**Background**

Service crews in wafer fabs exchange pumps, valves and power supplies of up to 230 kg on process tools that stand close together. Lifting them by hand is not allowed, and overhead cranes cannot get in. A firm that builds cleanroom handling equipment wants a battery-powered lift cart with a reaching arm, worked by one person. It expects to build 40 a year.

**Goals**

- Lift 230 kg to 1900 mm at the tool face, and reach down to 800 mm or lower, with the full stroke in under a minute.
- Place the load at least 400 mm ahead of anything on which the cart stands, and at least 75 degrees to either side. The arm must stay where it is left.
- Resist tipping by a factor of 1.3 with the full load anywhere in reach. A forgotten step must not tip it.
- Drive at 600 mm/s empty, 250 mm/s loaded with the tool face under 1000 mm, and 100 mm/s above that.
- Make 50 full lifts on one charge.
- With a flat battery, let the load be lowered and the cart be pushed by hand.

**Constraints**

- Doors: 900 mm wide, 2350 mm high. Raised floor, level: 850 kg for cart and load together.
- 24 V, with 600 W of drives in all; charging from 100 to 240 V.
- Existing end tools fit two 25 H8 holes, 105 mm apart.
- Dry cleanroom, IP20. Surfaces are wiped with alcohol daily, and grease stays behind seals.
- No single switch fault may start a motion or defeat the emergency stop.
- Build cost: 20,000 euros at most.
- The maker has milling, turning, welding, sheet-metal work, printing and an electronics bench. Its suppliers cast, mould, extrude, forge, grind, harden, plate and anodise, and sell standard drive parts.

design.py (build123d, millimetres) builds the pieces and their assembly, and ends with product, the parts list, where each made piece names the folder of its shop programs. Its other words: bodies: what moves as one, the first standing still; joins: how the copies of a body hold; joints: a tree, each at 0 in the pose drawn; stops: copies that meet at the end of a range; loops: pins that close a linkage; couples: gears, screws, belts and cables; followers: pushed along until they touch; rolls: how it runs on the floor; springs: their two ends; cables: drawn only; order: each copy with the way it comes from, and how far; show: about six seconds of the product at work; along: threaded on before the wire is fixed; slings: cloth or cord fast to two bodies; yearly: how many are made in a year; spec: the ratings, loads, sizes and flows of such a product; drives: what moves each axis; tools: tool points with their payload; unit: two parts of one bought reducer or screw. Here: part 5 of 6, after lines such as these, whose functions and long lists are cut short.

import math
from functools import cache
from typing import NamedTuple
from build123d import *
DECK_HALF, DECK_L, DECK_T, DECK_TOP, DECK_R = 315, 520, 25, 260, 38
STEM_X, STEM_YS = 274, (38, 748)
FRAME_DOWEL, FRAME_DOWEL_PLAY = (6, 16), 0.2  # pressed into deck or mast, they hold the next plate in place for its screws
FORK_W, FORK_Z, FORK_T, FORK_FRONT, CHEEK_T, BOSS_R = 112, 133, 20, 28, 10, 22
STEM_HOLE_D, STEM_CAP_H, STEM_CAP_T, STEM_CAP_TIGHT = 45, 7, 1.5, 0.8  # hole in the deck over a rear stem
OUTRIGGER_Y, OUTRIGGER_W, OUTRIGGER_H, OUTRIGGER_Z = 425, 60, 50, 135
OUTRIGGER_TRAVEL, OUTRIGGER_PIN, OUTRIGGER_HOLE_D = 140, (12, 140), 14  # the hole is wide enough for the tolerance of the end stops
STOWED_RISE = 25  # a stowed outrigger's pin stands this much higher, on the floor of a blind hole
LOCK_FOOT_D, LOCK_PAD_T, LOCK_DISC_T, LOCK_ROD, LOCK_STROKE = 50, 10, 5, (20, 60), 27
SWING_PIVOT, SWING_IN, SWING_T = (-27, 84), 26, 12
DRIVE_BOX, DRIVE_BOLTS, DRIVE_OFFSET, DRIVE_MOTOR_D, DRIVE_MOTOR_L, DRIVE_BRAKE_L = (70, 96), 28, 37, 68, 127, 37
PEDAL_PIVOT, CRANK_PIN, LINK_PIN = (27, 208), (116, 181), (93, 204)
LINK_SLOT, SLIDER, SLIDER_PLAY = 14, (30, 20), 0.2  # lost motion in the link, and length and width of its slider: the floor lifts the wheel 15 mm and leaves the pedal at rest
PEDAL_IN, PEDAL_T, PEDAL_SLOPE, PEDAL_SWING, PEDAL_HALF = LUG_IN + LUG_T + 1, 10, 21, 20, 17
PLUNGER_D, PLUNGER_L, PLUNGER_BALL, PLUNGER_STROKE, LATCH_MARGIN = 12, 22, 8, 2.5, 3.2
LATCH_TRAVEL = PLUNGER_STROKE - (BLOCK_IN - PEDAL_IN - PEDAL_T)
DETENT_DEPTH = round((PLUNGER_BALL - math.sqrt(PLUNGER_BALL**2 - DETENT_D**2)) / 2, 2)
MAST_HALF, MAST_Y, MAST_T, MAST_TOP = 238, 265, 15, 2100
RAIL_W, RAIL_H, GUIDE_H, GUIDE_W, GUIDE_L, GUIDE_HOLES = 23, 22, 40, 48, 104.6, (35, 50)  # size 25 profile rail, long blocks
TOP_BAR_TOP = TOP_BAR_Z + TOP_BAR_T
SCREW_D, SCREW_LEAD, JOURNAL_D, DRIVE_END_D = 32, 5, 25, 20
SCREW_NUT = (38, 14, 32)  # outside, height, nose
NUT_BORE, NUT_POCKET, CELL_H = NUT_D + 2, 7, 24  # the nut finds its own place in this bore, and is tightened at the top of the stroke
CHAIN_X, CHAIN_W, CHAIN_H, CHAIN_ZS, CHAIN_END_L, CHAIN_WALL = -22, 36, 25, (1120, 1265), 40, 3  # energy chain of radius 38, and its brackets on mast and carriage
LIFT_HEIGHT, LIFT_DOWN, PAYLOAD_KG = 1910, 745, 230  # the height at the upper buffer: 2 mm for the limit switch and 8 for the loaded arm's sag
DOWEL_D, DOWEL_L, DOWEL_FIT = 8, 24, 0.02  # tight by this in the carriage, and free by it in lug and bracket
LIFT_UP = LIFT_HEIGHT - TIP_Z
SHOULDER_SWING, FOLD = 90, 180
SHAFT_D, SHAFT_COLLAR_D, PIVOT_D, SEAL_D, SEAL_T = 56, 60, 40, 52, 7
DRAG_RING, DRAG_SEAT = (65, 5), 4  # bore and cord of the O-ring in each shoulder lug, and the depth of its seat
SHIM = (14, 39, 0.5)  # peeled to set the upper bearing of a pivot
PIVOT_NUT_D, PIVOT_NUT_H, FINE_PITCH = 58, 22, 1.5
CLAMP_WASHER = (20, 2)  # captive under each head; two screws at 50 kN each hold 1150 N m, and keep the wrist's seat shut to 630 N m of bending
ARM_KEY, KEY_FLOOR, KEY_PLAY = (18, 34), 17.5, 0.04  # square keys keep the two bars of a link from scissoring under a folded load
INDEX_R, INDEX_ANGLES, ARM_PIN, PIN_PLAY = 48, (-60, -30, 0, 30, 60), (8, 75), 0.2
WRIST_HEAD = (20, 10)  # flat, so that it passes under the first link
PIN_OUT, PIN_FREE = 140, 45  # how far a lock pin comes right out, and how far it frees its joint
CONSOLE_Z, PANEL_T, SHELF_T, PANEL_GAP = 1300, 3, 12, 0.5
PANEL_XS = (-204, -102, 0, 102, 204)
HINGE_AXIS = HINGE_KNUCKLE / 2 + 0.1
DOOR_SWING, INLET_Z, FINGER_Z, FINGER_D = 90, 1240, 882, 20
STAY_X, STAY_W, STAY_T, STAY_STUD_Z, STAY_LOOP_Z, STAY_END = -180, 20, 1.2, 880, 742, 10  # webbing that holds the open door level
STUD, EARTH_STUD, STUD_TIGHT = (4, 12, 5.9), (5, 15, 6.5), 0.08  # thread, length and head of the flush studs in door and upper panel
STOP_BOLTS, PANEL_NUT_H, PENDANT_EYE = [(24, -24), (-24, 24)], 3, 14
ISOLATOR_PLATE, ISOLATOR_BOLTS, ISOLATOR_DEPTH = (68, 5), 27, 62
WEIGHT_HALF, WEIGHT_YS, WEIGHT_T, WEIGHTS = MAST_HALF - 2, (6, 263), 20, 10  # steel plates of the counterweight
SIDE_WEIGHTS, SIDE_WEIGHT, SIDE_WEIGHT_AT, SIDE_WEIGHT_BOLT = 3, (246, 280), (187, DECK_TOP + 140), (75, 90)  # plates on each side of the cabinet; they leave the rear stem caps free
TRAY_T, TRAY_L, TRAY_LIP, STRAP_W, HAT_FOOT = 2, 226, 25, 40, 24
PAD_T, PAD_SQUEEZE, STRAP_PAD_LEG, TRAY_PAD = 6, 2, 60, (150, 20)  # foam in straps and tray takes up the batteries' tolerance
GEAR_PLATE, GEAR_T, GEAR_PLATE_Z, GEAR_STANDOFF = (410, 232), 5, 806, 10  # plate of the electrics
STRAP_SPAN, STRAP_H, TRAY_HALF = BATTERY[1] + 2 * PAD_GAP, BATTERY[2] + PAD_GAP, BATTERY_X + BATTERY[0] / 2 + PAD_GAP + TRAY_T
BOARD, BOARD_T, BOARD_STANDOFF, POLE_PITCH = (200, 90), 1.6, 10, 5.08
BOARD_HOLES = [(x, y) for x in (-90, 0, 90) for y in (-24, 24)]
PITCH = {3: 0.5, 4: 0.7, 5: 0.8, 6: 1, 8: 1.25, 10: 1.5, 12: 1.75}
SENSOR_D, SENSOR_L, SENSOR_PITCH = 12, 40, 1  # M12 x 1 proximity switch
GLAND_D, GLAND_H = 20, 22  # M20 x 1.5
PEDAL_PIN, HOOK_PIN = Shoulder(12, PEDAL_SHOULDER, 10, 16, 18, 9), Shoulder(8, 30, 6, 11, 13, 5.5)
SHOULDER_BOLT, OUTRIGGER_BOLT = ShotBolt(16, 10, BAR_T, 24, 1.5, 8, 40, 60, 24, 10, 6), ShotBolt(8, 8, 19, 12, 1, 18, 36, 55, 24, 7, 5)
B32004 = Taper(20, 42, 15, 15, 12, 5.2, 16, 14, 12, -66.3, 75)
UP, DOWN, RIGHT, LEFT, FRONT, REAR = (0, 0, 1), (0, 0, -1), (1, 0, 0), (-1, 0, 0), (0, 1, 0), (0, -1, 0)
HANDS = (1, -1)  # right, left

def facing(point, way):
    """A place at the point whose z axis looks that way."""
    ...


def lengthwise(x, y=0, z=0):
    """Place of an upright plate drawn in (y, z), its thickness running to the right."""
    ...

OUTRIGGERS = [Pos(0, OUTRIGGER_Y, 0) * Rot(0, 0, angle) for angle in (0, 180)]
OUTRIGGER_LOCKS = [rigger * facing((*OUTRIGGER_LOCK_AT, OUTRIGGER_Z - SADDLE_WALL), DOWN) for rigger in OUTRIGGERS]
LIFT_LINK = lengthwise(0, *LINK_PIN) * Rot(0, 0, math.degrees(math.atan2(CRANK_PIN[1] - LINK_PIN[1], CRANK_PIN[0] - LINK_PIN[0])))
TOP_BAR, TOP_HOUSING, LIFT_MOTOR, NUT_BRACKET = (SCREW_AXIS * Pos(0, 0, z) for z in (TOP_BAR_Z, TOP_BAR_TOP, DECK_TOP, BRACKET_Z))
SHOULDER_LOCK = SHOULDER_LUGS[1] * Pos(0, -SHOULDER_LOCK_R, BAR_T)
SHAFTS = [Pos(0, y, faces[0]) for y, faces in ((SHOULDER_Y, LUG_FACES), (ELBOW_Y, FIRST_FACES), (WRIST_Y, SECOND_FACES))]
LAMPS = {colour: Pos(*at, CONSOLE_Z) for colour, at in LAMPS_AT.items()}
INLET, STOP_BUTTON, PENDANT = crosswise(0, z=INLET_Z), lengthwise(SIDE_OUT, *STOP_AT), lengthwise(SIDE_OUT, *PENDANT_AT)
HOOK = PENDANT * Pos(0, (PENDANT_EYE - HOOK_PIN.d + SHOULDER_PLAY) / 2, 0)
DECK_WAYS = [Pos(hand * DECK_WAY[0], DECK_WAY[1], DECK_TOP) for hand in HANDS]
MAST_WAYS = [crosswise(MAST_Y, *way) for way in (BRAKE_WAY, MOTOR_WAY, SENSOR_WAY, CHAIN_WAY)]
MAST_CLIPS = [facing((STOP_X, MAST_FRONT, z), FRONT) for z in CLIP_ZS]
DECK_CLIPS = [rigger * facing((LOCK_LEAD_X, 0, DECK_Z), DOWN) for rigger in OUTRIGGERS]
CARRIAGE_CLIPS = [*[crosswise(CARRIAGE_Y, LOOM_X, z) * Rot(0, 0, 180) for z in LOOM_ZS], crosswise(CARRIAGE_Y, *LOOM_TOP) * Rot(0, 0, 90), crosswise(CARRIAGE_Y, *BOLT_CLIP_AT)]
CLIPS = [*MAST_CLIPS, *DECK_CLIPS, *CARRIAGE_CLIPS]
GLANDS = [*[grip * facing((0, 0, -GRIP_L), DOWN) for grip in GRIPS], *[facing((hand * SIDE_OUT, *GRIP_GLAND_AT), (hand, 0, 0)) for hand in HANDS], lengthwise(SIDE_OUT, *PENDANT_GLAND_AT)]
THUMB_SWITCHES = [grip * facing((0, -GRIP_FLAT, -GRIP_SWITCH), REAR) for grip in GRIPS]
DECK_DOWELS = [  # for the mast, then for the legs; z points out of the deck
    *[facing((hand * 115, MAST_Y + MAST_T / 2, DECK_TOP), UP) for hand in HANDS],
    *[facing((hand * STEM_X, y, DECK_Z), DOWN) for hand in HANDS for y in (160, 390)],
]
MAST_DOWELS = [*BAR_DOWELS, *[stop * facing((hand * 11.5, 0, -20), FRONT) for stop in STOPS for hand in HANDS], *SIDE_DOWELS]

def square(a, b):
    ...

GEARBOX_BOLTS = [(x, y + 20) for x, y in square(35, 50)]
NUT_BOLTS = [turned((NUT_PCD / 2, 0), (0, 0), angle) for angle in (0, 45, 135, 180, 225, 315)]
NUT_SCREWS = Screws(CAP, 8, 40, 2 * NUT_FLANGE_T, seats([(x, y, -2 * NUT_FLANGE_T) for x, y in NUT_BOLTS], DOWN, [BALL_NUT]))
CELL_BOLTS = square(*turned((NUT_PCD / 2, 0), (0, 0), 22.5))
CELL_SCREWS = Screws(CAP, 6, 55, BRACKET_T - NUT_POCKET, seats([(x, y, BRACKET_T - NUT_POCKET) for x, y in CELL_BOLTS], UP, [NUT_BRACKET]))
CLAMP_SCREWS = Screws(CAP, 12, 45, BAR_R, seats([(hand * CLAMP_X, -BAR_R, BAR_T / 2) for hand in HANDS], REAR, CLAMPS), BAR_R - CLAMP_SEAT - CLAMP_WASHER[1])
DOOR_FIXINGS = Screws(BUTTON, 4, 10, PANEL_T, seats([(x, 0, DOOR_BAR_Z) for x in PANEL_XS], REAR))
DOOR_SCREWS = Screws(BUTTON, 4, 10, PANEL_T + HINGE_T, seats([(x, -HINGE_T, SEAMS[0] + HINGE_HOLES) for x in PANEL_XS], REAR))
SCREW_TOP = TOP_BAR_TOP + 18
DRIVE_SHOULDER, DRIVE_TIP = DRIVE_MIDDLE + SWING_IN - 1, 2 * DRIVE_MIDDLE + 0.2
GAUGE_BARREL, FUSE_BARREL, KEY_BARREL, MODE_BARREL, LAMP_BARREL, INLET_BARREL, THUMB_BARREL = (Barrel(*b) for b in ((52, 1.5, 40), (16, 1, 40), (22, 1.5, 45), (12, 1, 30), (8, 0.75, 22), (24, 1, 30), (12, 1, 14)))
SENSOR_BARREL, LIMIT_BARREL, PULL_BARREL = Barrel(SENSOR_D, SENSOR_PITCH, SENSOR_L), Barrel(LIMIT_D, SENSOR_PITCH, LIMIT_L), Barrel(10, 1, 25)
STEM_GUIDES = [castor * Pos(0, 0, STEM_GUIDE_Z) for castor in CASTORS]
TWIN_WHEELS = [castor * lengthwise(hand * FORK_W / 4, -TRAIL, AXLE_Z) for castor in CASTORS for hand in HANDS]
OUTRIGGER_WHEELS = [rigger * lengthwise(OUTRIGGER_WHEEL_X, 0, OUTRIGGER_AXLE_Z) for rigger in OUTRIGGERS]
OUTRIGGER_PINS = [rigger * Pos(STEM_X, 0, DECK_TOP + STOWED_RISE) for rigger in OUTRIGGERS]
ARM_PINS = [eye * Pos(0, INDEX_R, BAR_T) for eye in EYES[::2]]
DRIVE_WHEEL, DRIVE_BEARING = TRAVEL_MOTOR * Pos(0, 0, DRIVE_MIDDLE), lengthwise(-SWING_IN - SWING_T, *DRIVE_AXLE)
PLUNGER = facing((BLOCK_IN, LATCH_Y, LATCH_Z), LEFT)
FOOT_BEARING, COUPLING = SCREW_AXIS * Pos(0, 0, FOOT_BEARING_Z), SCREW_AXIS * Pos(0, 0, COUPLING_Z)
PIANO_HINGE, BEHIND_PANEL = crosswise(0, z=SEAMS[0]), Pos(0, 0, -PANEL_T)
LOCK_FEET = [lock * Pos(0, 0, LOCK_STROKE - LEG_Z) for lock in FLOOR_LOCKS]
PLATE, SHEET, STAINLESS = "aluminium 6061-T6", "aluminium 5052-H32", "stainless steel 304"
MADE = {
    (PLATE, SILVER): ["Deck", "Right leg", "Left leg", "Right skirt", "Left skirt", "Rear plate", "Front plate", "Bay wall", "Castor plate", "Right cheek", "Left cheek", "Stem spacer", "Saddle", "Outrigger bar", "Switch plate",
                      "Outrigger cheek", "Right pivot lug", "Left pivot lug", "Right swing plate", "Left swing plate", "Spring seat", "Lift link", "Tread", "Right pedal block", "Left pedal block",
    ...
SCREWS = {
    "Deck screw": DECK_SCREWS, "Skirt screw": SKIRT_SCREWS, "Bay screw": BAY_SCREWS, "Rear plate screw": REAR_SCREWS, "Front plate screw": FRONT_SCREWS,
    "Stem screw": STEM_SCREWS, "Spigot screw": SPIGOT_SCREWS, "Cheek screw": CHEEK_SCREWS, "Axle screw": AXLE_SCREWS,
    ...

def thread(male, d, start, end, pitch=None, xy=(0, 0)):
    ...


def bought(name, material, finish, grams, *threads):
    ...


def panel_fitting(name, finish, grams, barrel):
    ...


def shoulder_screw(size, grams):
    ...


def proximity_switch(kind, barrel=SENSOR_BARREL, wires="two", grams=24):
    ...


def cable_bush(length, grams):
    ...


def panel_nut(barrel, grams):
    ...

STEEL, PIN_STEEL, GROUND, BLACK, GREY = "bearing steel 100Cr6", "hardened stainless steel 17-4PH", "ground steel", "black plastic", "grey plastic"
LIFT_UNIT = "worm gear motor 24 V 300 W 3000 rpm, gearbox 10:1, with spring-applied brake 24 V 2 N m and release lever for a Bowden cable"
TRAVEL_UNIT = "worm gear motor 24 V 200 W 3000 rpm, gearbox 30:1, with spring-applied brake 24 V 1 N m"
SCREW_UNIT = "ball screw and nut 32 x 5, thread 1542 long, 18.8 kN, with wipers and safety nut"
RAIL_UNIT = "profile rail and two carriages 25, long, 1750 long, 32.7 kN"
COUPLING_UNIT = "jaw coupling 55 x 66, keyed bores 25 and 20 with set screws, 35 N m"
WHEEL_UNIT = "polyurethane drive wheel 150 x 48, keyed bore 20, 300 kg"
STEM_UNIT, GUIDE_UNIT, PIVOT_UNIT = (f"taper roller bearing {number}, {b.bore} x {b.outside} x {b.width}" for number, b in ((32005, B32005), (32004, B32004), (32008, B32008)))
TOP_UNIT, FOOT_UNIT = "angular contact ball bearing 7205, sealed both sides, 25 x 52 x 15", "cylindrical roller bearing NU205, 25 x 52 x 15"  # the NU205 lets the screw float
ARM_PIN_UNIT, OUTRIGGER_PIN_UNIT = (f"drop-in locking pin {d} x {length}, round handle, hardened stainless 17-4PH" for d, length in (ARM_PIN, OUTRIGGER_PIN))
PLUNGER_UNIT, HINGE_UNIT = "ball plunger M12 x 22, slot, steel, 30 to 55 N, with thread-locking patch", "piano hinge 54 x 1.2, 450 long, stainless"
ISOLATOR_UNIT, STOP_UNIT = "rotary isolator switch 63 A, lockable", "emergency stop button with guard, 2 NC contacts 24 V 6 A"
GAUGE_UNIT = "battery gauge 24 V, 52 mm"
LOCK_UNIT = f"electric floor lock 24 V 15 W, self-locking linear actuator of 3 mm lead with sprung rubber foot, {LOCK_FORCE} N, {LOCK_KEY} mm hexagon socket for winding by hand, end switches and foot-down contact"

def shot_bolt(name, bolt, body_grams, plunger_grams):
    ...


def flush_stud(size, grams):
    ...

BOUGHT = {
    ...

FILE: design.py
    "Outrigger wheel": bought("nylon wheel 125 x 40, crowned tread, bore 20, roller bearing, 350 kg", "PA6", "white plastic", 440),
    "Stem bearing cup": bought(STEM_UNIT, STEEL, GROUND, 40),
    "Stem bearing cone": bought(STEM_UNIT, STEEL, GROUND, 75),
    "Stem guide outer ring": bought(GUIDE_UNIT, STEEL, GROUND, 35),
    "Stem guide inner ring": bought(GUIDE_UNIT, STEEL, GROUND, 62),
    "Stem sealing ring": bought("sheet-steel sealing ring for taper roller bearing 32005, outer lip", "steel DC01", "zinc steel", 3),
    "Rear stem cap": bought(f"end cap seal {STEM_HOLE_D} x {STEM_CAP_H}, nbr", "rubber", "#d5d6e2 rubber", 8),
    "Front stem cap": bought(f"end cap seal {B32004.outside} x {STEM_CAP_H}, nbr", "rubber", "black rubber", 7),
    "Floor lock body": bought(LOCK_UNIT, "aluminium 6063-T6", "aluminium", 1100),
    "Floor lock plunger": bought(LOCK_UNIT, STAINLESS, "stainless steel", 220),
    "Floor lock pad": bought(LOCK_UNIT, "rubber", "grey rubber", 24),
    **shot_bolt("Shoulder lock", SHOULDER_BOLT, 400, 100),
    **shot_bolt("Outrigger lock", OUTRIGGER_BOLT, 330, 18),
    "Pivot bearing cup": bought(PIVOT_UNIT, STEEL, GROUND, 85),
    "Pivot bearing cone": bought(PIVOT_UNIT, STEEL, GROUND, 185),
    "Top bearing outer ring": bought(TOP_UNIT, STEEL, GROUND, 85),
    "Top bearing inner ring": bought(TOP_UNIT, STEEL, GROUND, 45),
    "Foot bearing outer ring": bought(FOOT_UNIT, STEEL, GROUND, 90),
    "Foot bearing inner ring": bought(FOOT_UNIT, STEEL, GROUND, 45),
    **{f"Drive bearing {side} ring": {"bought": "BEARING 6004"} for side in ("outer", "inner")},
    **dict.fromkeys(["Stem washer", "Drive wheel washer", "Retainer washer"], bought("large washer ISO7093 M8, 24 x 2", STAINLESS, "stainless steel", 6)),
    **dict.fromkeys(["Swing bush", "Link bush"], bought("flanged composite bush 16 x 18 x 12, flange 24", "mild steel strip with sintered bronze and PTFE lining", "tin-plated steel", 6)),
    "Pedal bush": bought("flanged composite bush 12 x 14 x 17, flange 20", "mild steel strip with sintered bronze and PTFE lining", "tin-plated steel", 6),
    "Pedal pivot screw": shoulder_screw(PEDAL_PIN, 45),
    "Pendant hook": shoulder_screw(HOOK_PIN, 19),
    "Outrigger pin": bought(OUTRIGGER_PIN_UNIT, PIN_STEEL, "stainless steel", 148),
    "Outrigger pin knob": bought(OUTRIGGER_PIN_UNIT, "PA6", BLACK, 18),
    "Arm pin": bought(ARM_PIN_UNIT, PIN_STEEL, "stainless steel", 46),
    "Arm pin knob": bought(ARM_PIN_UNIT, "PA6", BLACK, 6),
    "Wrist pin": bought(f"drop-in locking pin {ARM_PIN[0]} x {ARM_PIN[1]}, flat knurled head {WRIST_HEAD[0]} x {WRIST_HEAD[1]}, hardened stainless 17-4PH", PIN_STEEL, "stainless steel", 46),
    "Arm key": bought(f"square parallel key {ARM_KEY[0]} x {ARM_KEY[0]} x {ARM_KEY[1]}, square ends, hardened stainless 17-4PH", PIN_STEEL, "stainless steel", 85),
    "Clamp screw": bought(f"socket head cap screw M{CLAMP_SCREWS.d} x {CLAMP_SCREWS.length} with captive washer {CLAMP_WASHER[0]} x {CLAMP_WASHER[1]}, A4-100", "stainless steel A4-100", "stainless steel", 57,
                          thread(True, CLAMP_SCREWS.d, -9, -CLAMP_SCREWS.length)),
    "Pivot shim": bought("laminated peel shim {} x {} x {}, layers of 0.05".format(*SHIM), STAINLESS, "stainless steel", 4),
    "Drag ring": {"bought": "ORING {}x{}".format(*DRAG_RING), "material": "rubber NBR, 90 Shore A", "finish": "black rubber"},
    "Latch plunger body": bought(PLUNGER_UNIT, "free-cutting steel 11SMnPb30", "blackened steel", 12, thread(True, PLUNGER_D, -1, 1 - PLUNGER_L)),
    "Latch plunger pin": bought(PLUNGER_UNIT, STEEL, GROUND, 2),
    "Travel gearbox": bought(TRAVEL_UNIT, "aluminium A380", "grey paint", 1500, *[thread(False, 6, 0, 16, xy=xy) for xy in square(DRIVE_BOLTS, DRIVE_BOLTS)]),
    "Travel motor": bought(TRAVEL_UNIT, "mild steel", "black paint", 2000),
    "Travel brake": bought(TRAVEL_UNIT, "mild steel", "grey paint", 500),
    "Travel output shaft": bought(TRAVEL_UNIT, "steel C45", "bright steel", 430, thread(False, 8, DRIVE_TIP, DRIVE_TIP + 18)),
    "Drive wheel key": bought("parallel key DIN6885 A 6 x 6 x 32, steel C45", "steel C45", "bright steel", 9),
    "Drive wheel hub": bought(WHEEL_UNIT, "aluminium A356", "aluminium", 720),
    "Drive wheel tyre": bought(WHEEL_UNIT, "TPU", "#b5651d rubber", 320),
    "Rail": bought(RAIL_UNIT, STEEL, GROUND, 5620),
    "Guide block": bought(RAIL_UNIT, STEEL, "dark grey steel", 690, *[thread(False, 6, GUIDE_H, GUIDE_H - 8, xy=xy) for xy in square(GUIDE_HOLES[0] / 2, GUIDE_HOLES[1] / 2)]),
    "Buffer": bought("rubber buffer 20 x 20, one stud M6 x 10", "rubber", "black rubber", 14, thread(True, 6, 0, -10)),
    "Lift gearbox": bought(LIFT_UNIT, "aluminium A380", "#e8e8ec paint", 2900, *[thread(False, 8, 0, 18, xy=xy) for xy in GEARBOX_BOLTS]),
    "Lift motor": bought(LIFT_UNIT, "mild steel", "#e8e8ec paint", 4300),
    "Lift brake": bought(LIFT_UNIT, "mild steel", "#e8e8ec paint", 1450),
    "Lift output shaft": bought(LIFT_UNIT, "steel C45", "bright steel", 620),
    "Lift output key": bought("parallel key DIN6885 A 8 x 7 x 20, steel C45", "steel C45", "bright steel", 8),
    "Ball screw key": bought("parallel key DIN6885 A 6 x 6 x 20, steel C45", "steel C45", "bright steel", 5),
    "Lower coupling hub": bought(COUPLING_UNIT, PLATE, "aluminium", 140),
    "Upper coupling hub": bought(COUPLING_UNIT, PLATE, "aluminium", 150),
    "Coupling spider": bought(COUPLING_UNIT, "TPU", "red plastic", 20),
    "Ball screw": bought(SCREW_UNIT, STEEL, "bright steel", 9400, thread(True, JOURNAL_D, TOP_BAR_TOP, SCREW_TOP, FINE_PITCH)),
    "Ball nut": bought(SCREW_UNIT, STEEL, "grey steel", 620),
    "Safety nut": bought(SCREW_UNIT, "phosphor bronze", "bronze", 420),
    "Load cell": bought("flange load cell 80 x 52 x 24, 20 kN, tension and compression", PIN_STEEL, "stainless steel", 480,
                        *[thread(False, CELL_SCREWS.d, 0, -14, xy=xy) for xy in CELL_BOLTS], *[thread(False, NUT_SCREWS.d, -CELL_H, 18 - CELL_H, xy=xy) for xy in NUT_BOLTS]),
    "Moment sensor": bought("bolt-on strain sensor 70 x 18, full bridge, 1000 microstrain", PLATE, "black paint", 30),
    "Load limiter": bought("load moment limiter 24 V 2.5 W, three bridge inputs, one switch input for a second rating, three contacts 2 A, two pulsed safety outputs, buzzer", "ABS", BLACK, 320),
    "Circlip": {**bought("shaft circlip DIN 471 25 x 1.2, groove 23.9 x 1.3", "spring steel", "blackened steel", 1.8), "flexible": True},
    "Ball screw lock nut": bought("self-locking slotted nut M25 x 1.5", "steel C45", "blackened steel", 80, thread(False, JOURNAL_D, 0, SCREW_NUT[1], FINE_PITCH)),
    "Pivot lock nut": bought("self-locking slotted nut M40 x 1.5", "steel C45", "dark grey steel", 220, thread(False, PIVOT_D, 0, PIVOT_NUT_H, FINE_PITCH)),
    "Lip seal": bought("rotary shaft seal 40 x 52 x 7, type A, nbr", "rubber", "black rubber", 12),
    "Sealing ring": bought("sheet-steel sealing ring for taper roller bearing 32008, outer lip", "steel DC01", "zinc steel", 7),
    "Dowel": {"bought": f"ISO2338 {DOWEL_D}x{DOWEL_L}"},
    "Frame dowel": {"bought": f"ISO2338 {FRAME_DOWEL[0]}x{FRAME_DOWEL[1]}"},
    **dict.fromkeys(["Door nut", "Stay nut"], {"bought": f"ISO10511 M{DOOR_SCREWS.d}", "finish": "stainless steel"}),
    "Door stay": {**bought(f"polyester webbing strap {STAY_W} x {STAY_T}, with a hole at each end", "fabric", "black fabric", 6), "flexible": True},
    "Stay stud": flush_stud(STUD, 1.2),
    "Lowering knob": bought("Bowden pull cable with spring-return knob, sleeve M10 x 1, stroke 20", "brass", "#c8141e plastic", 60, thread(True, PULL_BARREL.d, 0, -PULL_BARREL.depth, PULL_BARREL.pitch)),
    "Lowering knob nut": panel_nut(PULL_BARREL, 1.6),
    "Lowering resistor": bought("wirewound resistor 4.7 ohm 50 W, in an aluminium case", "aluminium", "aluminium", 45),
    "Stay washer": bought("large washer ISO7093 M4, 12 x 1", STAINLESS, "stainless steel", 0.8),
    "Lower hinge leaf": bought(HINGE_UNIT, STAINLESS, "dark grey steel", 165),
    "Upper hinge leaf": bought(HINGE_UNIT, STAINLESS, "dark grey steel", 135),
    "Finger grommet": {**bought("push-in rubber finger bush, bore 15, for a 20 mm hole in a 3 mm panel", "rubber", "black rubber", 2.2), "flexible": True},
    "Battery": bought("sealed lead-acid battery 12 V 40 Ah, 197 x 165 x 170", "ABS", "dark grey plastic", 13000),
    "Strap pad": bought(f"self-adhesive EPDM foam strip {STRAP_W} x {PAD_T}", "foam", "black rubber", 9),
    "Tray pad": bought(f"self-adhesive EPDM foam strip {TRAY_PAD[1]} x {PAD_T}", "foam", "black rubber", 2),
    "Plate standoff": bought("hexagon standoff M5 x 10, male and female", "brass", "nickel", 5, thread(True, 5, 0, -8), thread(False, 5, GEAR_STANDOFF, 3)),
    "Board standoff": bought("hexagon standoff M3 x 10, male and female", "brass", "nickel", 2, thread(True, 3, 0, -GEAR_T), thread(False, 3, BOARD_STANDOFF, 3)),
    **dict.fromkeys(["Lift controller", "Travel controller"], bought("DC motor controller 24 V 45 A, with current limit, three preset speeds, ramps, undervoltage cut-off and brake output 1 A", "aluminium", "black paint", 420)),
    "Contactor": bought("DC contactor 80 A, coil 24 V, with a mirror contact and a normally closed contact 10 A", "PA6", BLACK, 380),
    "Safety relay": bought("configurable safety relay 24 V, twelve pulse-tested inputs, monitored reset, four relay outputs 6 A", "PA6", "yellow plastic", 210),
    "Negative bus bar": bought("bus bar 100 A, 7 studs, covered", "PA6", BLACK, 110),
    "Main fuse": bought("bolt-down fuse 40 A 32 V in a covered holder", "PA6", BLACK, 55),
    "Charge fuse": bought("bolt-down fuse 15 A 32 V in a covered holder", "PA6", BLACK, 55),
    "Charger": bought("lead-acid charger 100-240 V to 24 V 8 A 230 W, with 4 A mains fuse, thermal cut-out and drive-inhibit contact", "aluminium", "aluminium", 1400),
    "Earth lug": bought("ring terminal M5, 1.5 mm2", "copper", "tin", 1),
    "Toothed washer": bought("toothed lock washer DIN 6798 A, M5", STAINLESS, "stainless steel", 0.2),
    "Earth stud": flush_stud(EARTH_STUD, 2.4),
    "Earth nut": {"bought": f"ISO10511 M{EARTH_STUD[0]}", "finish": "stainless steel"},
    "Charging inlet": panel_fitting("mains inlet 250 V 10 A, three poles, 24 mm", BLACK, 22, INLET_BARREL),
    "Battery gauge": panel_fitting(GAUGE_UNIT, BLACK, 70, GAUGE_BARREL),
    "Gauge face": bought(GAUGE_UNIT, "PC", "#cfeadf plastic", 4),
    "Fuse holder": panel_fitting("panel fuse holder with fuse 6.3 x 32, 3 A", BLACK, 16, FUSE_BARREL),
    "Key switch": panel_fitting("key switch 22 mm, 24 V 3 A", "dark grey plastic", 60, KEY_BARREL),
    "Mode switch": panel_fitting("toggle switch 12 mm with legend plate, park and travel, 24 V 6 A", GREY, 25, MODE_BARREL),
    **{f"{colour.title()} lamp": panel_fitting(f"LED pilot lamp 8 mm, 24 V 0.4 W, {colour}", f"{colour} plastic", 4, LAMP_BARREL) for colour in LAMPS},
    "Inlet nut": panel_nut(INLET_BARREL, 8), "Gauge nut": panel_nut(GAUGE_BARREL, 25), "Fuse holder nut": panel_nut(FUSE_BARREL, 4),
    "Key switch nut": panel_nut(KEY_BARREL, 7), "Mode switch nut": panel_nut(MODE_BARREL, 2), "Lamp nut": panel_nut(LAMP_BARREL, 1.3),
    "Isolator body": bought(ISOLATOR_UNIT, "PA6", GREY, 260, *[thread(False, 4, -PANEL_T, -PANEL_T - 11, xy=(hand * ISOLATOR_BOLTS,) * 2) for hand in HANDS]),
    "Isolator plate": bought(ISOLATOR_UNIT, "PA6", "#e8c21a plastic", 45),
    "Isolator knob": bought(ISOLATOR_UNIT, "PA6", "#c8141e plastic", 45),
    "Emergency stop guard": bought(STOP_UNIT, "PC", "#f2c200 plastic", 140, *[thread(False, 4, 0, 11, xy=xy) for xy in STOP_BOLTS]),
    "Emergency stop head": bought(STOP_UNIT, "PC", "#c8141e plastic", 20),
    "Pendant": bought("pendant with two push buttons, up and down, two contacts each, seven cores, 24 V 1 A", "ABS", BLACK, 70),
    "Thumb switch": panel_fitting("rocker thumb switch, momentary, 24 V 1 A", BLACK, 12, THUMB_BARREL),
    "Cable gland": bought("conduit gland M20 x 1.5, nylon", "PA6", BLACK, 13, thread(True, GLAND_D, 0, -10, FINE_PITCH)),
    "Deck cable bush": cable_bush(DECK_T, 5),
    "Mast cable bush": cable_bush(MAST_T, 3),
    "Cable clip": bought("nylon P-clip 8 mm, for M4", "PA6", "white plastic", 0.8),
    "Chain bracket": bought(f"energy chain {CHAIN_W} x {CHAIN_H}, radius 38, 780 long, with two end brackets", "PA6-GF30", BLACK, 12),
    "Limit switch": proximity_switch("normally closed, flush, 8 mm on all metals", LIMIT_BARREL, "three", 60),
    "Limit switch nut": panel_nut(LIMIT_BARREL, 4),
    "Outrigger switch": proximity_switch("normally open, shielded, 4 mm on steel"),
    "Low switch": proximity_switch("normally open, 4 mm on all metals"),
    "Pedal switch": proximity_switch("normally closed, 4 mm on all metals"),
    "Switch lock nut": panel_nut(SENSOR_BARREL, 2),
    "Turn counter": bought("inductive block sensor, two wires, 24 V 100 mA, flush, 1.5 mm on steel", "PA6", BLACK, 10),
}
PIECES = {
    **{name: {"folder": name.lower().replace(" ", "_"), "material": material, "finish": finish} for (material, finish), names in MADE.items() for name in names},
    **{name: {"bought": f"{job.kind} M{job.d}x{job.length}", "finish": "stainless steel"} for name, job in SCREWS.items()},
    **BOUGHT,
}


# ---------------------------------------------------------------- product: what moves as one
def one(*names):
    return [f"{name}-1" for name in names]


def nth(k, *names, each=1):
    """The copies of these pieces that belong to the k-th castor, outrigger or pivot."""
    return [f"{name}-{k * each + n + 1}" for name in names for n in range(each)]


def screw_copies(name, k=0, of=1):
    return nth(k, name, each=len(SCREWS[name].seats) // of)


def screws(*names, k=0, of=1):
    return [copy for name in names for copy in screw_copies(name, k, of)]


CORNERS = ["rear right", "rear left", "front right", "front left"]
FLANKS, PIVOTS = ["right", "left"], ["shoulder", "elbow", "wrist"]
LINKS = ["carriage", "first link", "second link", "tip link"]
LINK_BARS = [nth(0, "Shoulder lug", each=2), nth(0, "First link bar", each=2), nth(0, "Second link bar", each=2), one("Tip link")]
SHAFT_COPIES = one("Shoulder shaft", "Elbow shaft", "Wrist shaft")
CLAMP_NUMBERS = [(0, 1), (2, 3), (4,)]
CAP_COPIES = [*one("Clamp cap", "Lock cap"), *nth(0, "Clamp cap", each=4)[1:]]
PIN_COPIES = [*[nth(k, "Arm pin", "Arm pin knob") for k in range(2)], one("Wrist pin")]
KEY_COPIES = [nth(0, "Arm key", each=2), nth(1, "Arm key", each=2), []]

DOWEL_COPIES = nth(0, "Frame dowel", each=len(DECK_DOWELS) + len(MAST_DOWELS))
CLIP_NUMBERS = {home: [CLIPS.index(clip) for clip in clips] for home, clips in (("mast", MAST_CLIPS), ("deck", DECK_CLIPS), ("carriage", CARRIAGE_CLIPS))}
FIXINGS, UNSCREWED = [f"door fixing {k + 1}" for k in range(len(PANEL_XS))], 15 * 360


def eye_parts(k):
    return [*nth(k, "Pivot bearing cup", "Lip seal", "Thrust washer", each=2), *nth(k, "Lanyard screw")]


def shaft_parts(k):
    clamps = [copy for n in CLAMP_NUMBERS[k] for copy in (CAP_COPIES[n], *nth(n, "Clamp screw", each=2))]
    return [SHAFT_COPIES[k], *KEY_COPIES[k], *clamps, *nth(k, "Pivot bearing cone", "Sealing ring", each=2), *nth(k, "Pivot shim", "Pivot cap", "Pivot cap screw", "Shield washer", "Pivot lock nut")]


BODIES = {
    "frame": one("Deck"),
    "ball screw": [*one("Ball screw", "Lift output shaft", "Lift output key", "Lower coupling hub", "Coupling spider", "Upper coupling hub", "Ball screw key", "Foot bearing inner ring", "Circlip",
                        "Ball screw lock nut"), *nth(0, "Top bearing inner ring", each=2)],
    "carriage": [*one("Carriage plate", "Nut bracket", "Ball nut", "Safety nut", "Load cell", "Load limiter", "Shoulder lock body"), *LINK_BARS[0], *eye_parts(0), *nth(0, "Guide block", each=4), *nth(0, "Dowel", each=6), *nth(1, "Buffer", each=2),
                 *nth(1, "Chain bracket"), *screws("Chain bracket screw", k=1, of=2), *[copy for n in CLIP_NUMBERS["carriage"] for copy in nth(n, "Cable clip", "Clip screw")],
                 *nth(0, "Moment sensor", "Drag ring", each=2), *screws("Guide block screw", "Nut bracket screw", "Ball nut screw", "Shoulder lug screw", "Load cell screw", "Limiter screw", "Moment sensor screw")],
    "first link": [*LINK_BARS[1], *shaft_parts(0), *eye_parts(1)],
    "second link": [*LINK_BARS[2], *shaft_parts(1), *eye_parts(2)],
    "tip link": [*LINK_BARS[3], *shaft_parts(2)],
    **{f"{pivot} pin": PIN_COPIES[k] for k, pivot in enumerate(PIVOTS)},
    "shoulder lock": one("Shoulder lock plunger"),
    "swing arm": [*one("Right swing plate", "Left swing plate", "Spring seat", "Link pin", "Travel gearbox", "Travel motor", "Travel brake", "Drive bearing outer ring"), *nth(0, "Swing bush", each=2),
                  *screws("Spring seat screw", "Link pin screw", "Travel gearbox screw")],
    "drive wheel": one("Travel output shaft", "Drive wheel key", "Drive wheel hub", "Drive wheel tyre", "Drive bearing inner ring", "Drive wheel washer", "Drive wheel screw"),
    "pedal": [*one("Right pedal link", "Left pedal link", "Tread", "Crank pin"), *nth(0, "Pedal pivot screw", each=2), *screws("Tread screw", "Crank pin screw")],
    "lift link": [*one("Lift link"), *nth(0, "Link bush", each=2)],
    "link slider": one("Link slider"),
    "pedal latch": one("Latch plunger pin"),
    "door": [*one("Door", "Upper hinge leaf", "Finger grommet", "Stay stud", "Stay washer", "Stay nut"), *screws("Door screw"), *nth(0, "Door nut", each=len(PANEL_XS))],
    **{name: nth(k, "Door fixing screw") for k, name in enumerate(FIXINGS)},
    **{f"{corner} castor": [*nth(k, "Castor plate", "Right cheek", "Left cheek", "Castor stem", "Castor axle", "Stem sealing ring", "Stem bearing cone", "Stem guide inner ring", "Stem washer"),
                            *screws("Stem screw", "Spigot screw", "Cheek screw", "Axle screw", k=k, of=4)] for k, corner in enumerate(CORNERS)},
    **{f"{corner} wheel {n + 1}": nth(2 * k + n, "Castor wheel") for k, corner in enumerate(CORNERS) for n in range(2)},
    **{f"{flank} outrigger": [*nth(k, "Outrigger bar", "Outrigger axle"), *nth(k, "Outrigger cheek", each=2),
                              *screws("Outrigger screw", "Outrigger axle screw", "Outrigger stop screw", k=k, of=2)] for k, flank in enumerate(FLANKS)},
    **{f"{flank} outrigger wheel": nth(k, "Outrigger wheel") for k, flank in enumerate(FLANKS)},
    **{f"{flank} outrigger pin": nth(k, "Outrigger pin", "Outrigger pin knob") for k, flank in enumerate(FLANKS)},
    **{f"{flank} outrigger lock": nth(k, "Outrigger lock plunger") for k, flank in enumerate(FLANKS)},
    **{f"{flank} floor lock": nth(k, "Floor lock plunger", "Floor lock pad") for k, flank in enumerate(FLANKS)},
}
LEG_COPIES, SKIRT_COPIES = one("Right leg", "Left leg"), one("Right skirt", "Left skirt")
JOINS = [
    *[[ring_copy, LEG_COPIES[k % 2], "press"] for k in range(4) for ring_copy in nth(k, "Stem bearing cup", "Stem guide outer ring")],
    *[[*nth(k, ring_name, "Castor stem"), "press"] for k in range(4) for ring_name in ("Stem bearing cone", "Stem guide inner ring")],
    *[[*nth(n, "Pivot bearing cone"), SHAFT_COPIES[n // 2], "press"] for n in range(6)],
    *[[part, LINK_BARS[n // 2][n % 2], "press"] for n in range(6) for part in nth(n, "Pivot bearing cup", "Lip seal")],
    *[[SHAFT_COPIES[k], CAP_COPIES[n], "clamp"] for k in range(3) for n in CLAMP_NUMBERS[k]],
    *[[dowel, "Carriage plate-1", "press"] for dowel in nth(0, "Dowel", each=6)],
    *[[dowel, "Deck-1" if k < len(DECK_DOWELS) else "Mast plate-1", "press"] for k, dowel in enumerate(DOWEL_COPIES)],
    [*one("Stay stud", "Door"), "press"],
    [*one("Earth stud", "Upper panel"), "press"],
    *[[*nth(k, f"{end} stem cap"), seat, "press"] for k in range(2) for end, seat in (("Rear", "Deck-1"), ("Front", LEG_COPIES[k]))],
    *[[bush, "Lift link-1", "press"] for bush in nth(0, "Link bush", each=2)],
    *[[*nth(k, bush), f"{flank.title()} {seat}-1", "press"] for k, flank in enumerate(FLANKS) for bush, seat in (("Swing bush", "swing plate"), ("Pedal bush", "pedal block"))],
    [*one("Drive bearing outer ring", "Left swing plate"), "press"],
    [*one("Foot bearing inner ring", "Ball screw"), "press"],
    [*one("Foot bearing outer ring", "Bearing block"), "press"],
    *[[bush, plate, "press"] for wall, plate, ways in (("Deck", "Deck-1", DECK_WAYS), ("Mast", "Mast plate-1", MAST_WAYS)) for bush in nth(0, f"{wall} cable bush", each=len(ways))],
    *[[*nth(k, "Strap pad", "Battery strap"), "glue"] for k in range(2)],
    *[[*nth(k, "Tray pad"), "Battery tray-1", "glue"] for k in range(2)],
    [*one("Pendant", "Pendant hook"), "rests"],
    [*one("Finger grommet", "Door"), "snap"],
]


def xyz(vector):
    return [round(value, 3) for value in vector]


def joint(name, kind, on, moves, place, axis, **more):
    return {"name": name, "type": kind, "on": on, "moves": moves, "at": xyz(place.position), "axis": list(axis), **more}


SET_OUT, LOCKED_OUT = ({f"{flank} {name}": travel for flank in FLANKS} for name, travel in (("outrigger", OUTRIGGER_TRAVEL), ("outrigger lock", OUTRIGGER_BOLT.stroke)))
JOINTS = [
    joint("lift", "slide", "frame", "carriage", NUT_BRACKET, UP, range=[-LIFT_DOWN, LIFT_UP]),
    joint("ball screw", "hinge", "frame", "ball screw", FOOT_BEARING, UP),
    joint("shoulder", "hinge", "carriage", "first link", SHAFTS[0], UP, range=[-SHOULDER_SWING, SHOULDER_SWING], after={**SET_OUT, **LOCKED_OUT, "shoulder lock": SHOULDER_BOLT.stroke}),
    joint("shoulder lock", "slide", "carriage", "shoulder lock", SHOULDER_LOCK, DOWN, range=[0, SHOULDER_BOLT.stroke], after={**SET_OUT, **LOCKED_OUT}),
    joint("elbow", "hinge", "first link", "second link", SHAFTS[1], UP, range=[-FOLD, FOLD], after={"wrist": FOLD}),  # it folds right in with the wrist folded and pinned first
    joint("wrist", "hinge", "second link", "tip link", SHAFTS[2], UP),
    *[joint(f"{pivot} pin", "slide", LINKS[k], f"{pivot} pin", ARM_PINS[k], UP, range=[0, PIN_OUT], loose=True) for k, pivot in enumerate(PIVOTS)],
    # the ball holds the pedal at 0; in a hollow the wheel drops up to 9 mm, until the swing arm meets the rear plate, and tips the tread up meanwhile
    joint("pedal", "hinge", "frame", "pedal", lengthwise(0, *PEDAL_PIVOT), RIGHT, range=[0, PEDAL_SWING], holds_by=one("Latch plunger pin", "Right pedal link")),
    joint("lift link", "hinge", "pedal", "lift link", lengthwise(0, *CRANK_PIN), RIGHT),
    joint("link slider", "slide", "lift link", "link slider", LIFT_LINK, xyz(-LIFT_LINK.x_axis.direction), range=[0, LINK_SLOT]),
    joint("swing arm", "hinge", "frame", "swing arm", lengthwise(0, *SWING_PIVOT), RIGHT),
    joint("travel", "hinge", "swing arm", "drive wheel", DRIVE_WHEEL, RIGHT),
    joint("pedal latch", "slide", "frame", "pedal latch", PLUNGER, LEFT, range=[-DETENT_DEPTH, round(LATCH_TRAVEL - DETENT_DEPTH, 2)]),
    *[joint(name, "screw", "frame", name, seat, REAR, pitch=PITCH[DOOR_FIXINGS.d], range=[0, UNSCREWED], comes_out=True) for name, seat in zip(FIXINGS, DOOR_FIXINGS.seats)],
    joint("door", "hinge", "frame", "door", PIANO_HINGE * Pos(0, 0, HINGE_AXIS), RIGHT, range=[0, DOOR_SWING], holds_by="hand", after=dict.fromkeys(FIXINGS, UNSCREWED)),
    *[joint(f"{corner} castor", "hinge", "frame", f"{corner} castor", STEM_GUIDES[k], UP) for k, corner in enumerate(CORNERS)],
    *[joint(f"{corner} wheel {n + 1}", "hinge", f"{corner} castor", f"{corner} wheel {n + 1}", TWIN_WHEELS[2 * k + n], RIGHT) for k, corner in enumerate(CORNERS) for n in range(2)],
    *[joint(f"{flank} outrigger", "slide", "frame", f"{flank} outrigger", OUTRIGGERS[k] * Pos(STEM_X, 0, OUTRIGGER_Z + OUTRIGGER_H / 2), (HANDS[k], 0, 0), range=[0, OUTRIGGER_TRAVEL]) for k, flank in enumerate(FLANKS)],
    *[joint(f"{flank} outrigger wheel", "hinge", f"{flank} outrigger", f"{flank} outrigger wheel", OUTRIGGER_WHEELS[k], RIGHT) for k, flank in enumerate(FLANKS)],
    *[joint(f"{flank} outrigger pin", "slide", "frame", f"{flank} outrigger pin", OUTRIGGER_PINS[k], UP, range=[-STOWED_RISE, PIN_OUT], loose=True, after={f"{flank} outrigger": OUTRIGGER_TRAVEL}) for k, flank in enumerate(FLANKS)],
    *[joint(f"{flank} outrigger lock", "slide", "frame", f"{flank} outrigger lock", OUTRIGGER_LOCKS[k], UP, range=[0, OUTRIGGER_BOLT.stroke], after={f"{flank} outrigger": OUTRIGGER_TRAVEL}) for k, flank in enumerate(FLANKS)],
    *[joint(f"{flank} floor lock", "slide", "frame", f"{flank} floor lock", LOCK_FEET[k], DOWN, range=[0, LOCK_STROKE]) for k, flank in enumerate(FLANKS)],
]
END_STOPS = [
    {"joint": "lift", "at": -LIFT_DOWN, "between": ["Nut bracket-1", "Buffer-1"]},
    {"joint": "lift", "at": LIFT_UP, "between": ["Nut bracket-1", "Buffer-2"]},
    {"joint": "shoulder", "at": -SHOULDER_SWING, "between": ["First link bar-2", "Buffer-3"]},
    {"joint": "shoulder", "at": SHOULDER_SWING, "between": ["First link bar-2", "Buffer-4"]},
    {"joint": "pedal", "at": PEDAL_SWING, "between": one("Right pedal link", "Rear plate")},
    {"joint": "door", "at": 0, "between": one("Door", "Door bar")},
    *[{"joint": f"{flank} outrigger", "at": 0, "between": [f"Outrigger cheek-{2 * k + 2}", SKIRT_COPIES[k]]} for k, flank in enumerate(FLANKS)],
    *[{"joint": f"{flank} outrigger", "at": OUTRIGGER_TRAVEL, "between": nth(k, "Outrigger stop screw", "Saddle")} for k, flank in enumerate(FLANKS)],
]


# ---------------------------------------------------------------- product: order of assembly
def put(way, travel, *copies):
    return {"put": list(copies), "from": list(way), "travel": travel}


def group(name, *steps):
    return {"group": name, "steps": list(steps)}


def first(*copies):
    return {"put": list(copies)}


def driven(name, k=0, of=1):
    """Steps for the screws of a job, or for its k-th share: one step for each way they come from."""
    job, ways = SCREWS[name], {}
    for copy in screw_copies(name, k, of):
        ways.setdefault(tuple(xyz(job.seats[int(copy.split("-")[-1]) - 1].z_axis.direction)), []).append(copy)
    return [put(way, job.length + job.sunk + 2, *copies) for way, copies in ways.items()]


def castor_steps(k):
    name = f"{CORNERS[k]} castor"
    return [
        group(name, first(*nth(k, "Castor plate")), put(UP, 10, *nth(k, "Castor stem")), *driven("Spigot screw", k, 4), put(UP, 50, *nth(k, "Stem sealing ring")), put(UP, 50, *nth(k, "Stem bearing cone")),
              put(RIGHT, 15, *nth(k, "Right cheek")), *driven("Cheek screw", 2 * k, 8), put(LEFT, FORK_W, *nth(k, "Castor axle")), *driven("Axle screw", 2 * k, 8),
              *[put(LEFT, FORK_W + 5, wheel) for wheel in nth(k, "Castor wheel", each=2)],
              put(LEFT, 15, *nth(k, "Left cheek")), *driven("Cheek screw", 2 * k + 1, 8), *driven("Axle screw", 2 * k + 1, 8)),
        put(DOWN, 20, *nth(k, "Stem bearing cup")), put(UP, 70, *nth(k, "Stem spacer")), put(UP, 55, *nth(k, "Stem guide outer ring")), put(DOWN, 60, f"@{name}"), put(UP, 55, *nth(k, "Stem guide inner ring")),
        put(UP, 40, *nth(k, "Stem washer")), *driven("Stem screw", k, 4), put(UP, 10, *nth(k % 2, "Rear stem cap" if k < 2 else "Front stem cap")),
    ]


def outrigger_steps(k):
    name, out, inward = f"{FLANKS[k]} outrigger", (HANDS[k], 0, 0), (-HANDS[k], 0, 0)
    outer, inner = nth(k, "Outrigger cheek", each=2)
    return [
        group(name, first(*nth(k, "Outrigger bar")), put(DOWN, 20, outer), put(inward, 20, *nth(k, "Outrigger axle")), *driven("Outrigger axle screw", 2 * k, 4),
              put(inward, 50, *nth(k, "Outrigger wheel")), put(inward, 20, inner), *driven("Outrigger axle screw", 2 * k + 1, 4), *driven("Outrigger screw", k, 2)),
        group(f"{FLANKS[k]} switch plate", first(*nth(k, "Switch plate")), put(out, SENSOR_L, *nth(k, "Outrigger switch")), put(out, 30, *nth(k, "Switch lock nut"))),
        put(DOWN, 60, f"@{FLANKS[k]} switch plate"), *driven("Switch plate screw", k, 2),
        put(DOWN, 20, *nth(k, "Saddle")), *driven("Saddle screw", k, 2), put(out, DECK_HALF + 5, f"@{name}"), *driven("Outrigger stop screw", k, 2),
        put(DOWN, OUTRIGGER_BOLT.reach + 5, *nth(k, "Outrigger lock body", "Outrigger lock plunger")),
        put(UP, OUTRIGGER_PIN[1] + 5, *nth(k, "Outrigger pin", "Outrigger pin knob")), *driven("Lanyard screw", k + 3, 5),
    ]


def pivot_steps(k, *before_setting):
    """The outer link's bars go over the ends of the shaft. The upper bearing is set by peeling its shim, the lower with the lock nut once both bars are fixed."""
    steps, upper, lower = [], 2 * k, 2 * k + 1
    for n, (way, back) in enumerate(((UP, DOWN), (DOWN, UP))):
        eye, bar = 2 * k + n, LINK_BARS[k][n]
        drag = [put(back, 10, *nth(eye, "Drag ring"))] if k == 0 else []
        steps += [group(f"eye {eye + 1}", first(bar), put(way, 25, *nth(eye, "Pivot bearing cup")), put(back, 15, *nth(eye, "Lip seal")), *drag), put(way, 75, *nth(eye, "Thrust washer")), put(way, 70, f"@eye {eye + 1}")]
    return [*steps, put(UP, 50, *nth(upper, "Pivot bearing cone")), put(UP, 10, *nth(upper, "Sealing ring")), put(UP, 10, *nth(k, "Pivot shim")), put(UP, 10, *nth(k, "Pivot cap")), *driven("Pivot cap screw", k, 3), *before_setting,
            put(DOWN, 50, *nth(lower, "Pivot bearing cone")), put(DOWN, 35, *nth(lower, "Sealing ring")), put(DOWN, 30, *nth(k, "Shield washer")), put(DOWN, 30, *nth(k, "Pivot lock nut")),
            *driven("Lanyard screw", k, 5), put(UP, ARM_PIN[1] + 5, *PIN_COPIES[k])]


def clamp_steps(k):
    name = f"{PIVOTS[k]} shaft"
    shaft = [group(name, first(SHAFT_COPIES[k]), put(FRONT, 15, *KEY_COPIES[k])), put(REAR, 70, f"@{name}")] if KEY_COPIES[k] else [put(REAR, 70, SHAFT_COPIES[k])]
    return [*shaft, *[step for n in CLAMP_NUMBERS[k] for step in (put(REAR, 40, CAP_COPIES[n]), *driven("Clamp screw", n, 5))]]


def clip_steps(home):
    return [step for n in CLIP_NUMBERS[home] for step in (put(xyz(CLIPS[n].z_axis.direction), 20, *nth(n, "Cable clip")), *driven("Clip screw", n, len(CLIPS)))]


def dowel_steps(first_copy, dowels):
    return [put(xyz(dowel.z_axis.direction), FRAME_DOWEL[1], DOWEL_COPIES[first_copy + k]) for k, dowel in enumerate(dowels)]


ORDER = [
    first("Deck-1"), *dowel_steps(0, DECK_DOWELS), put(UP, 30, *nth(0, "Deck cable bush", each=2)),
    put(UP, 30, *one("Lift gearbox", "Lift motor", "Lift brake", "Lift output shaft")), *driven("Lift gearbox screw"),
    put(RIGHT, 10, "Lift output key-1"), put(UP, 30, "Lower coupling hub-1"), put(UP, 20, "Coupling spider-1"),
    put(UP, 30, "Mast plate-1"), *driven("Mast foot screw"), put(REAR, 20, *nth(0, "Mast cable bush", each=len(MAST_WAYS))), *dowel_steps(len(DECK_DOWELS), MAST_DOWELS),
    put(FRONT, 40, *nth(0, "Rail bar", each=2)), *driven("Rail bar screw"), *driven("Rail bar foot screw"),
    put(FRONT, 30, *nth(0, "Rail", each=2)), *driven("Rail screw"),
    put(UP, 900, *nth(0, "Guide block", each=2)), put(UP, 600, *nth(1, "Guide block", each=2)),
    put(FRONT, 20, "Window pane-1"), *driven("Pane screw"),
    group("lift screw", first(*one("Ball screw", "Ball nut", "Safety nut")), put(UP, 690, "Load cell-1"), *driven("Ball nut screw"), put(UP, 660, "Nut bracket-1"), *driven("Load cell screw"),
          put(DOWN, 75, *one("Foot bearing outer ring", "Foot bearing inner ring")), put(DOWN, 60, "Circlip-1"), put(DOWN, 80, "Bearing block-1"),
          *[{"put": nth(k, "Retainer washer"), "path": [[0, 0, 5], [0, hand * 90, 0]]} for k, hand in enumerate(HANDS)], *driven("Retainer screw"),
          put(RIGHT, 10, "Ball screw key-1"), put(DOWN, 30, "Upper coupling hub-1")),
    {"put": ["@lift screw"], "path": [[0, 0, 20], [0, 150, 0]]}, *driven("Bearing block screw"),
    put(UP, 60, "Top bar-1"), *driven("Top bar screw"),
    *[put(UP, 55, *nth(k, "Top bearing outer ring", "Top bearing inner ring")) for k in range(2)], put(UP, 25, "Ball screw lock nut-1"),
    put(UP, 20, "Turn counter-1"), *driven("Counter screw"), put(UP, 45, "Top housing-1"), *driven("Top housing screw"),
    put(FRONT, 100, *nth(0, "Stop block", each=2)), *driven("Stop block screw"),
    put(UP, 50, "Limit switch-1"), put(DOWN, 50, "Limit switch-2"), put(UP, 20, "Limit switch nut-1"), put(DOWN, 20, "Limit switch nut-2"), put(UP, 15, "Buffer-1"), put(DOWN, 15, "Buffer-2"),
    *clip_steps("mast"), put(FRONT, 20, "Chain bracket-1"), *driven("Chain bracket screw", 0, 2),
    group("low switch", first("Low switch bracket-1"), put(FRONT, SENSOR_L, "Low switch-1"), put(REAR, 20, "Switch lock nut-4"), put(FRONT, 30, "Switch lock nut-5")),
    put(FRONT, 20, "@low switch"), *driven("Low switch bracket screw"),
    {"put": ["Coupling guard-1"], "path": [[0, 0, 18], [0, 100, 0]]}, *driven("Guard screw"),

    put(DOWN, 30, *nth(0, "Bay wall", each=2)), *driven("Bay screw"), put(DOWN, 30, "Front plate-1"), *driven("Front plate screw"), *clip_steps("deck"),
    *[put(REAR, 280, plate) for plate in (*nth(0, "Counterweight plate", each=WEIGHTS), "Battery bed-1")], *driven("Counterweight screw"),
    put(UP, 30, "Battery tray-1"), put(LEFT, 10, "Tray pad-1"), put(RIGHT, 10, "Tray pad-2"), put(UP, 30, *nth(0, "Battery", each=2)),
    *[group(f"strap {k + 1}", first(*nth(k, "Battery strap")), put(DOWN, STRAP_H, *nth(k, "Strap pad"))) for k in range(2)], put(UP, 180, "@strap 1"), put(UP, 180, "@strap 2"), *driven("Strap screw"),
    put(REAR, 15, *nth(0, "Plate standoff", each=4)), put(REAR, 20, "Electrics plate-1"), *driven("Electrics plate screw"),
    put(REAR, 20, *one("Lift controller", "Travel controller", "Safety relay", "Negative bus bar", "Main fuse", "Charge fuse"), *nth(0, "Contactor", each=2)), *driven("Device screw"),
    put(REAR, 15, *nth(0, "Board standoff", each=len(BOARD_HOLES))), put(REAR, 20, "Interlock board-1"), *driven("Board screw"),
    group("right side", first("Right side plate-1"), put(RIGHT, 20, *one("Emergency stop guard", "Emergency stop head")), *driven("Emergency stop screw"), put(RIGHT, 20, "Pendant hook-1")),
    put(RIGHT, 30, "@right side"), put(LEFT, 30, "Left side plate-1"), *driven("Side plate screw"), *driven("Side foot screw"),
    group("lower shelf", first("Lower shelf-1"), put(DOWN, 20, "Hinge bar-1"), *driven("Hinge bar screw"), put(UP, 20, "Pull bracket-1"), *driven("Pull bracket screw"),
          put(REAR, 30, "Lowering knob-1"), put(FRONT, 30, "Lowering knob nut-1")), put(REAR, 280, "@lower shelf"),
    group("upper shelf", first("Upper shelf-1"), put(UP, 20, *one("Charger", "Lowering resistor")), *driven("Charger screw"), *driven("Resistor screw"),
          put(UP, 10, "Toothed washer-1"), put(UP, 10, "Earth lug-1"), *driven("Earth screw")), put(REAR, 280, "@upper shelf"),
    put(REAR, 280, "Console frame-1"), *driven("Shelf screw"),

    put(DOWN, 30, *LEG_COPIES), *driven("Deck screw"), *[put(DOWN, 20, *nth(k, "Floor lock body", "Floor lock plunger", "Floor lock pad")) for k in range(2)], *driven("Floor lock screw"),
    put(RIGHT, 20, SKIRT_COPIES[0]), put(LEFT, 20, SKIRT_COPIES[1]), *driven("Skirt screw"),
    group("swing arm", first("Right swing plate-1"), put(LEFT, 20, *one("Spring seat", "Link pin")), *driven("Spring seat screw", 0, 2), *driven("Link pin screw", 0, 2),
          put(RIGHT, 15, "Swing bush-1"), put(RIGHT, 85, *one("Travel gearbox", "Travel motor", "Travel brake", "Travel output shaft")), *driven("Travel gearbox screw"),
          put(FRONT, 10, "Drive wheel key-1"), put(LEFT, 70, *one("Drive wheel hub", "Drive wheel tyre")),
          put(LEFT, 60, "Link slider-1"), group("lift link", first("Lift link-1"), put(RIGHT, 15, "Link bush-1"), put(LEFT, 15, "Link bush-2")), put(LEFT, 60, "@lift link"),
          put(LEFT, 20, "Left swing plate-1"), *driven("Spring seat screw", 1, 2), *driven("Link pin screw", 1, 2), put(LEFT, 15, "Swing bush-2"),
          put(LEFT, 15, *one("Drive bearing outer ring", "Drive bearing inner ring")), put(LEFT, 10, "Drive wheel washer-1"), *driven("Drive wheel screw"), put(LEFT, 85, "Swing pin-1")),
    group("drive", first("Rear plate-1"), put(REAR, 20, *one("Right pivot lug", "Left pivot lug")), *driven("Pivot lug screw"),
          {"put": ["@swing arm"], "from": FRONT, "travel": 80}, put(LEFT, 120, "Crank pin-1"), *driven("Swing pin screw"),
          put(UP, 130, *one("Right pedal link", "Left pedal link")), *driven("Crank pin screw"), put(REAR, 60, "Tread-1"), *driven("Tread screw"),
          *[group(f"{flank} pedal block", first(f"{flank.title()} pedal block-1"), put((-HANDS[k], 0, 0), 20, *nth(k, "Pedal bush"))) for k, flank in enumerate(FLANKS)],
          put(RIGHT, 30, "@right pedal block"), put(LEFT, 30, "@left pedal block"), *driven("Pedal block screw"), put(REAR, 30, "Latch block-1"), *driven("Latch block screw"),
          put(RIGHT, 45, "Pedal pivot screw-1"), put(LEFT, 45, "Pedal pivot screw-2"), put(RIGHT, 25, *one("Latch plunger body", "Latch plunger pin")), put(LEFT, 30, "Pedal switch-1"),
          put(LEFT, 25, "Switch lock nut-3"), put(UP, 10, *nth(0, "Drive spring", each=2))),
    put(DOWN, 240, "@drive"), *driven("Rear plate screw"),
    *[step for k in range(2) for step in outrigger_steps(k)],
    *[step for k in range(4) for step in castor_steps(k)],

    group("arm", first("Tip link-1"), *[step for k in (2, 1) for step in (*clamp_steps(k), *pivot_steps(k))], *clamp_steps(0),
          *pivot_steps(0, group("carriage", first("Carriage plate-1"), put(FRONT, 15, *nth(0, "Dowel", each=4), *nth(1, "Buffer", each=2)), put(REAR, 15, *nth(2, "Dowel", each=2))),
                       put(REAR, 30, "@carriage"), *driven("Shoulder lug screw")),
          put(DOWN, SHOULDER_BOLT.reach + SHOULDER_BOLT.stroke + 5, *one("Shoulder lock body", "Shoulder lock plunger")),
          put(REAR, 20, "Load limiter-1", "Chain bracket-2", *nth(0, "Moment sensor", each=2)), *driven("Limiter screw"), *driven("Moment sensor screw"), *driven("Chain bracket screw", 1, 2), *clip_steps("carriage")),
    put(FRONT, 30, "@arm"), *driven("Guide block screw"), *driven("Nut bracket screw"),

    group("console", first("Console panel-1"),
          put(UP, 60, *one("Battery gauge", "Gauge face")), put(UP, 60, *one("Key switch", "Mode switch", "Green lamp", "White lamp", "Red lamp"), *nth(0, "Fuse holder", each=5)),
          put(DOWN, 55, *one("Gauge nut", "Key switch nut", "Mode switch nut"), *nth(0, "Fuse holder nut", each=5), *nth(0, "Lamp nut", each=3)),
          put(DOWN, 20, "Isolator body-1"), put(UP, 20, "Isolator plate-1"), *driven("Isolator screw"), put(UP, 40, "Isolator knob-1")),
    put(UP, 90, "@console"), *driven("Console screw"),
    group("upper panel", first("Upper panel-1"), put(REAR, 20, "Earth stud-1"), *[put(FRONT, 15, copy) for copy in ("Toothed washer-2", "Earth lug-2", "Earth nut-1")],
          put(REAR, 40, "Charging inlet-1"), put(FRONT, 40, "Inlet nut-1")),
    put(REAR, 50, "@upper panel"), put(REAR, 20, "Lower panel-1"), *driven("Panel screw"),
    group("door", first("Door-1"), put(REAR, 15, "Stay stud-1"), put(REAR, 10, "Finger grommet-1"), put(REAR, 20, *one("Lower hinge leaf", "Upper hinge leaf")), *driven("Door screw"),
          put(FRONT, 10, *nth(0, "Door nut", each=len(PANEL_XS))), put(FRONT, 15, "Door stay-1"), put(FRONT, 9, "Stay washer-1"), put(FRONT, 8, "Stay nut-1"),
          put(UP, 30, "Door bar-1"), put(FRONT, 5, "Stay washer-2"), *driven("Stay screw"), *driven("Door fixing screw")),
    put(REAR, 40, "@door"), *driven("Hinge screw"), *driven("Door bar screw"),
    put(RIGHT, 20, "Right handle bracket-1"), put(LEFT, 20, "Left handle bracket-1"), *driven("Handle screw"),
    *[put((HANDS[k % 2], 0, 0), 30, *nth(k, "Side weight")) for k in range(2 * SIDE_WEIGHTS)], *driven("Side weight screw"),
    put(xyz(THUMB_SWITCHES[0].z_axis.direction), 20, *nth(0, "Grip", each=2)), *driven("Grip screw"), put(xyz(THUMB_SWITCHES[0].z_axis.direction), 20, *nth(0, "Thumb switch", each=2)),
    *[put(xyz(gland.z_axis.direction), 15, *nth(k, "Cable gland")) for k, gland in enumerate(GLANDS)],
    {"put": ["Pendant-1"], "path": [[0, 0, HOOK.position.Z - PENDANT.position.Z], [40, 0, 0]]},
]


# ---------------------------------------------------------------- product: cables
POWER_D, SIGNAL_D, HAND_LEAD_D, CONDUIT_D, LANYARD_D, BEND = 6, 3.5, 6, 12, 1.5, 3.6  # BEND: radius in diameters
COIL_D, COIL_PITCH = 16, 10  # coiled cord of the pendant
CHAIN_LOOP_Z = 804  # foot of the energy chain's loop: it keeps 30 mm of straight at each end of the stroke
TRUNK_Y, TRUNK_Z = 226, 680  # leads cross over the batteries at this height, and go down in front of them
SHEATH_D, WIRE_D = 5, 1.5  # Bowden cable of the emergency lowering
BOLT_LEAD_D = 5  # four cores, for the coil and the end switch of a locking bolt


def lead(d, *corners, finish="black rubber", start="frame", end="frame", radius=0):
    """A cable along straight runs between the corners, rounded at each of them."""
    corners = [Vector(corner) for corner in corners]
    runs = [b - a for a, b in zip(corners, corners[1:])]
    wanted = [0, *[(radius or BEND * d) * math.tan(math.radians(a.get_angle(b)) / 2) for a, b in zip(runs, runs[1:])], 0]
    share = [1, *[min(1, (run.length - 1) / (a + b or 1)) for run, a, b in zip(runs, wanted, wanted[1:])], 1]
    back = [length * min(share[k], share[k + 1]) for k, length in enumerate(wanted)]
    points = [(corners[k + n] + (1 - 2 * n) * back[k + n] * run.normalized(), run.normalized()) for k, run in enumerate(runs) for n in (0, 1)]
    return {"d": d, "finish": finish, "through": [[end if k == len(points) - 1 else start, xyz(point), xyz(way)] for k, (point, way) in enumerate(points)]}


def out_of(place, point=(0, 0, 0), way=UP, straight=40):
    """A terminal of a placed part, and the corner that its lead runs straight out to."""
    seat = place * facing(point, way)
    return [tuple(seat.position), tuple((seat * Pos(0, 0, straight)).position)]


def off_plate(place, point, y):
    """A terminal on the electrics plate, and its corner at y."""
    x, top, z = (place * Pos(*point)).position
    return [(x, top, z), (x, y, z)]
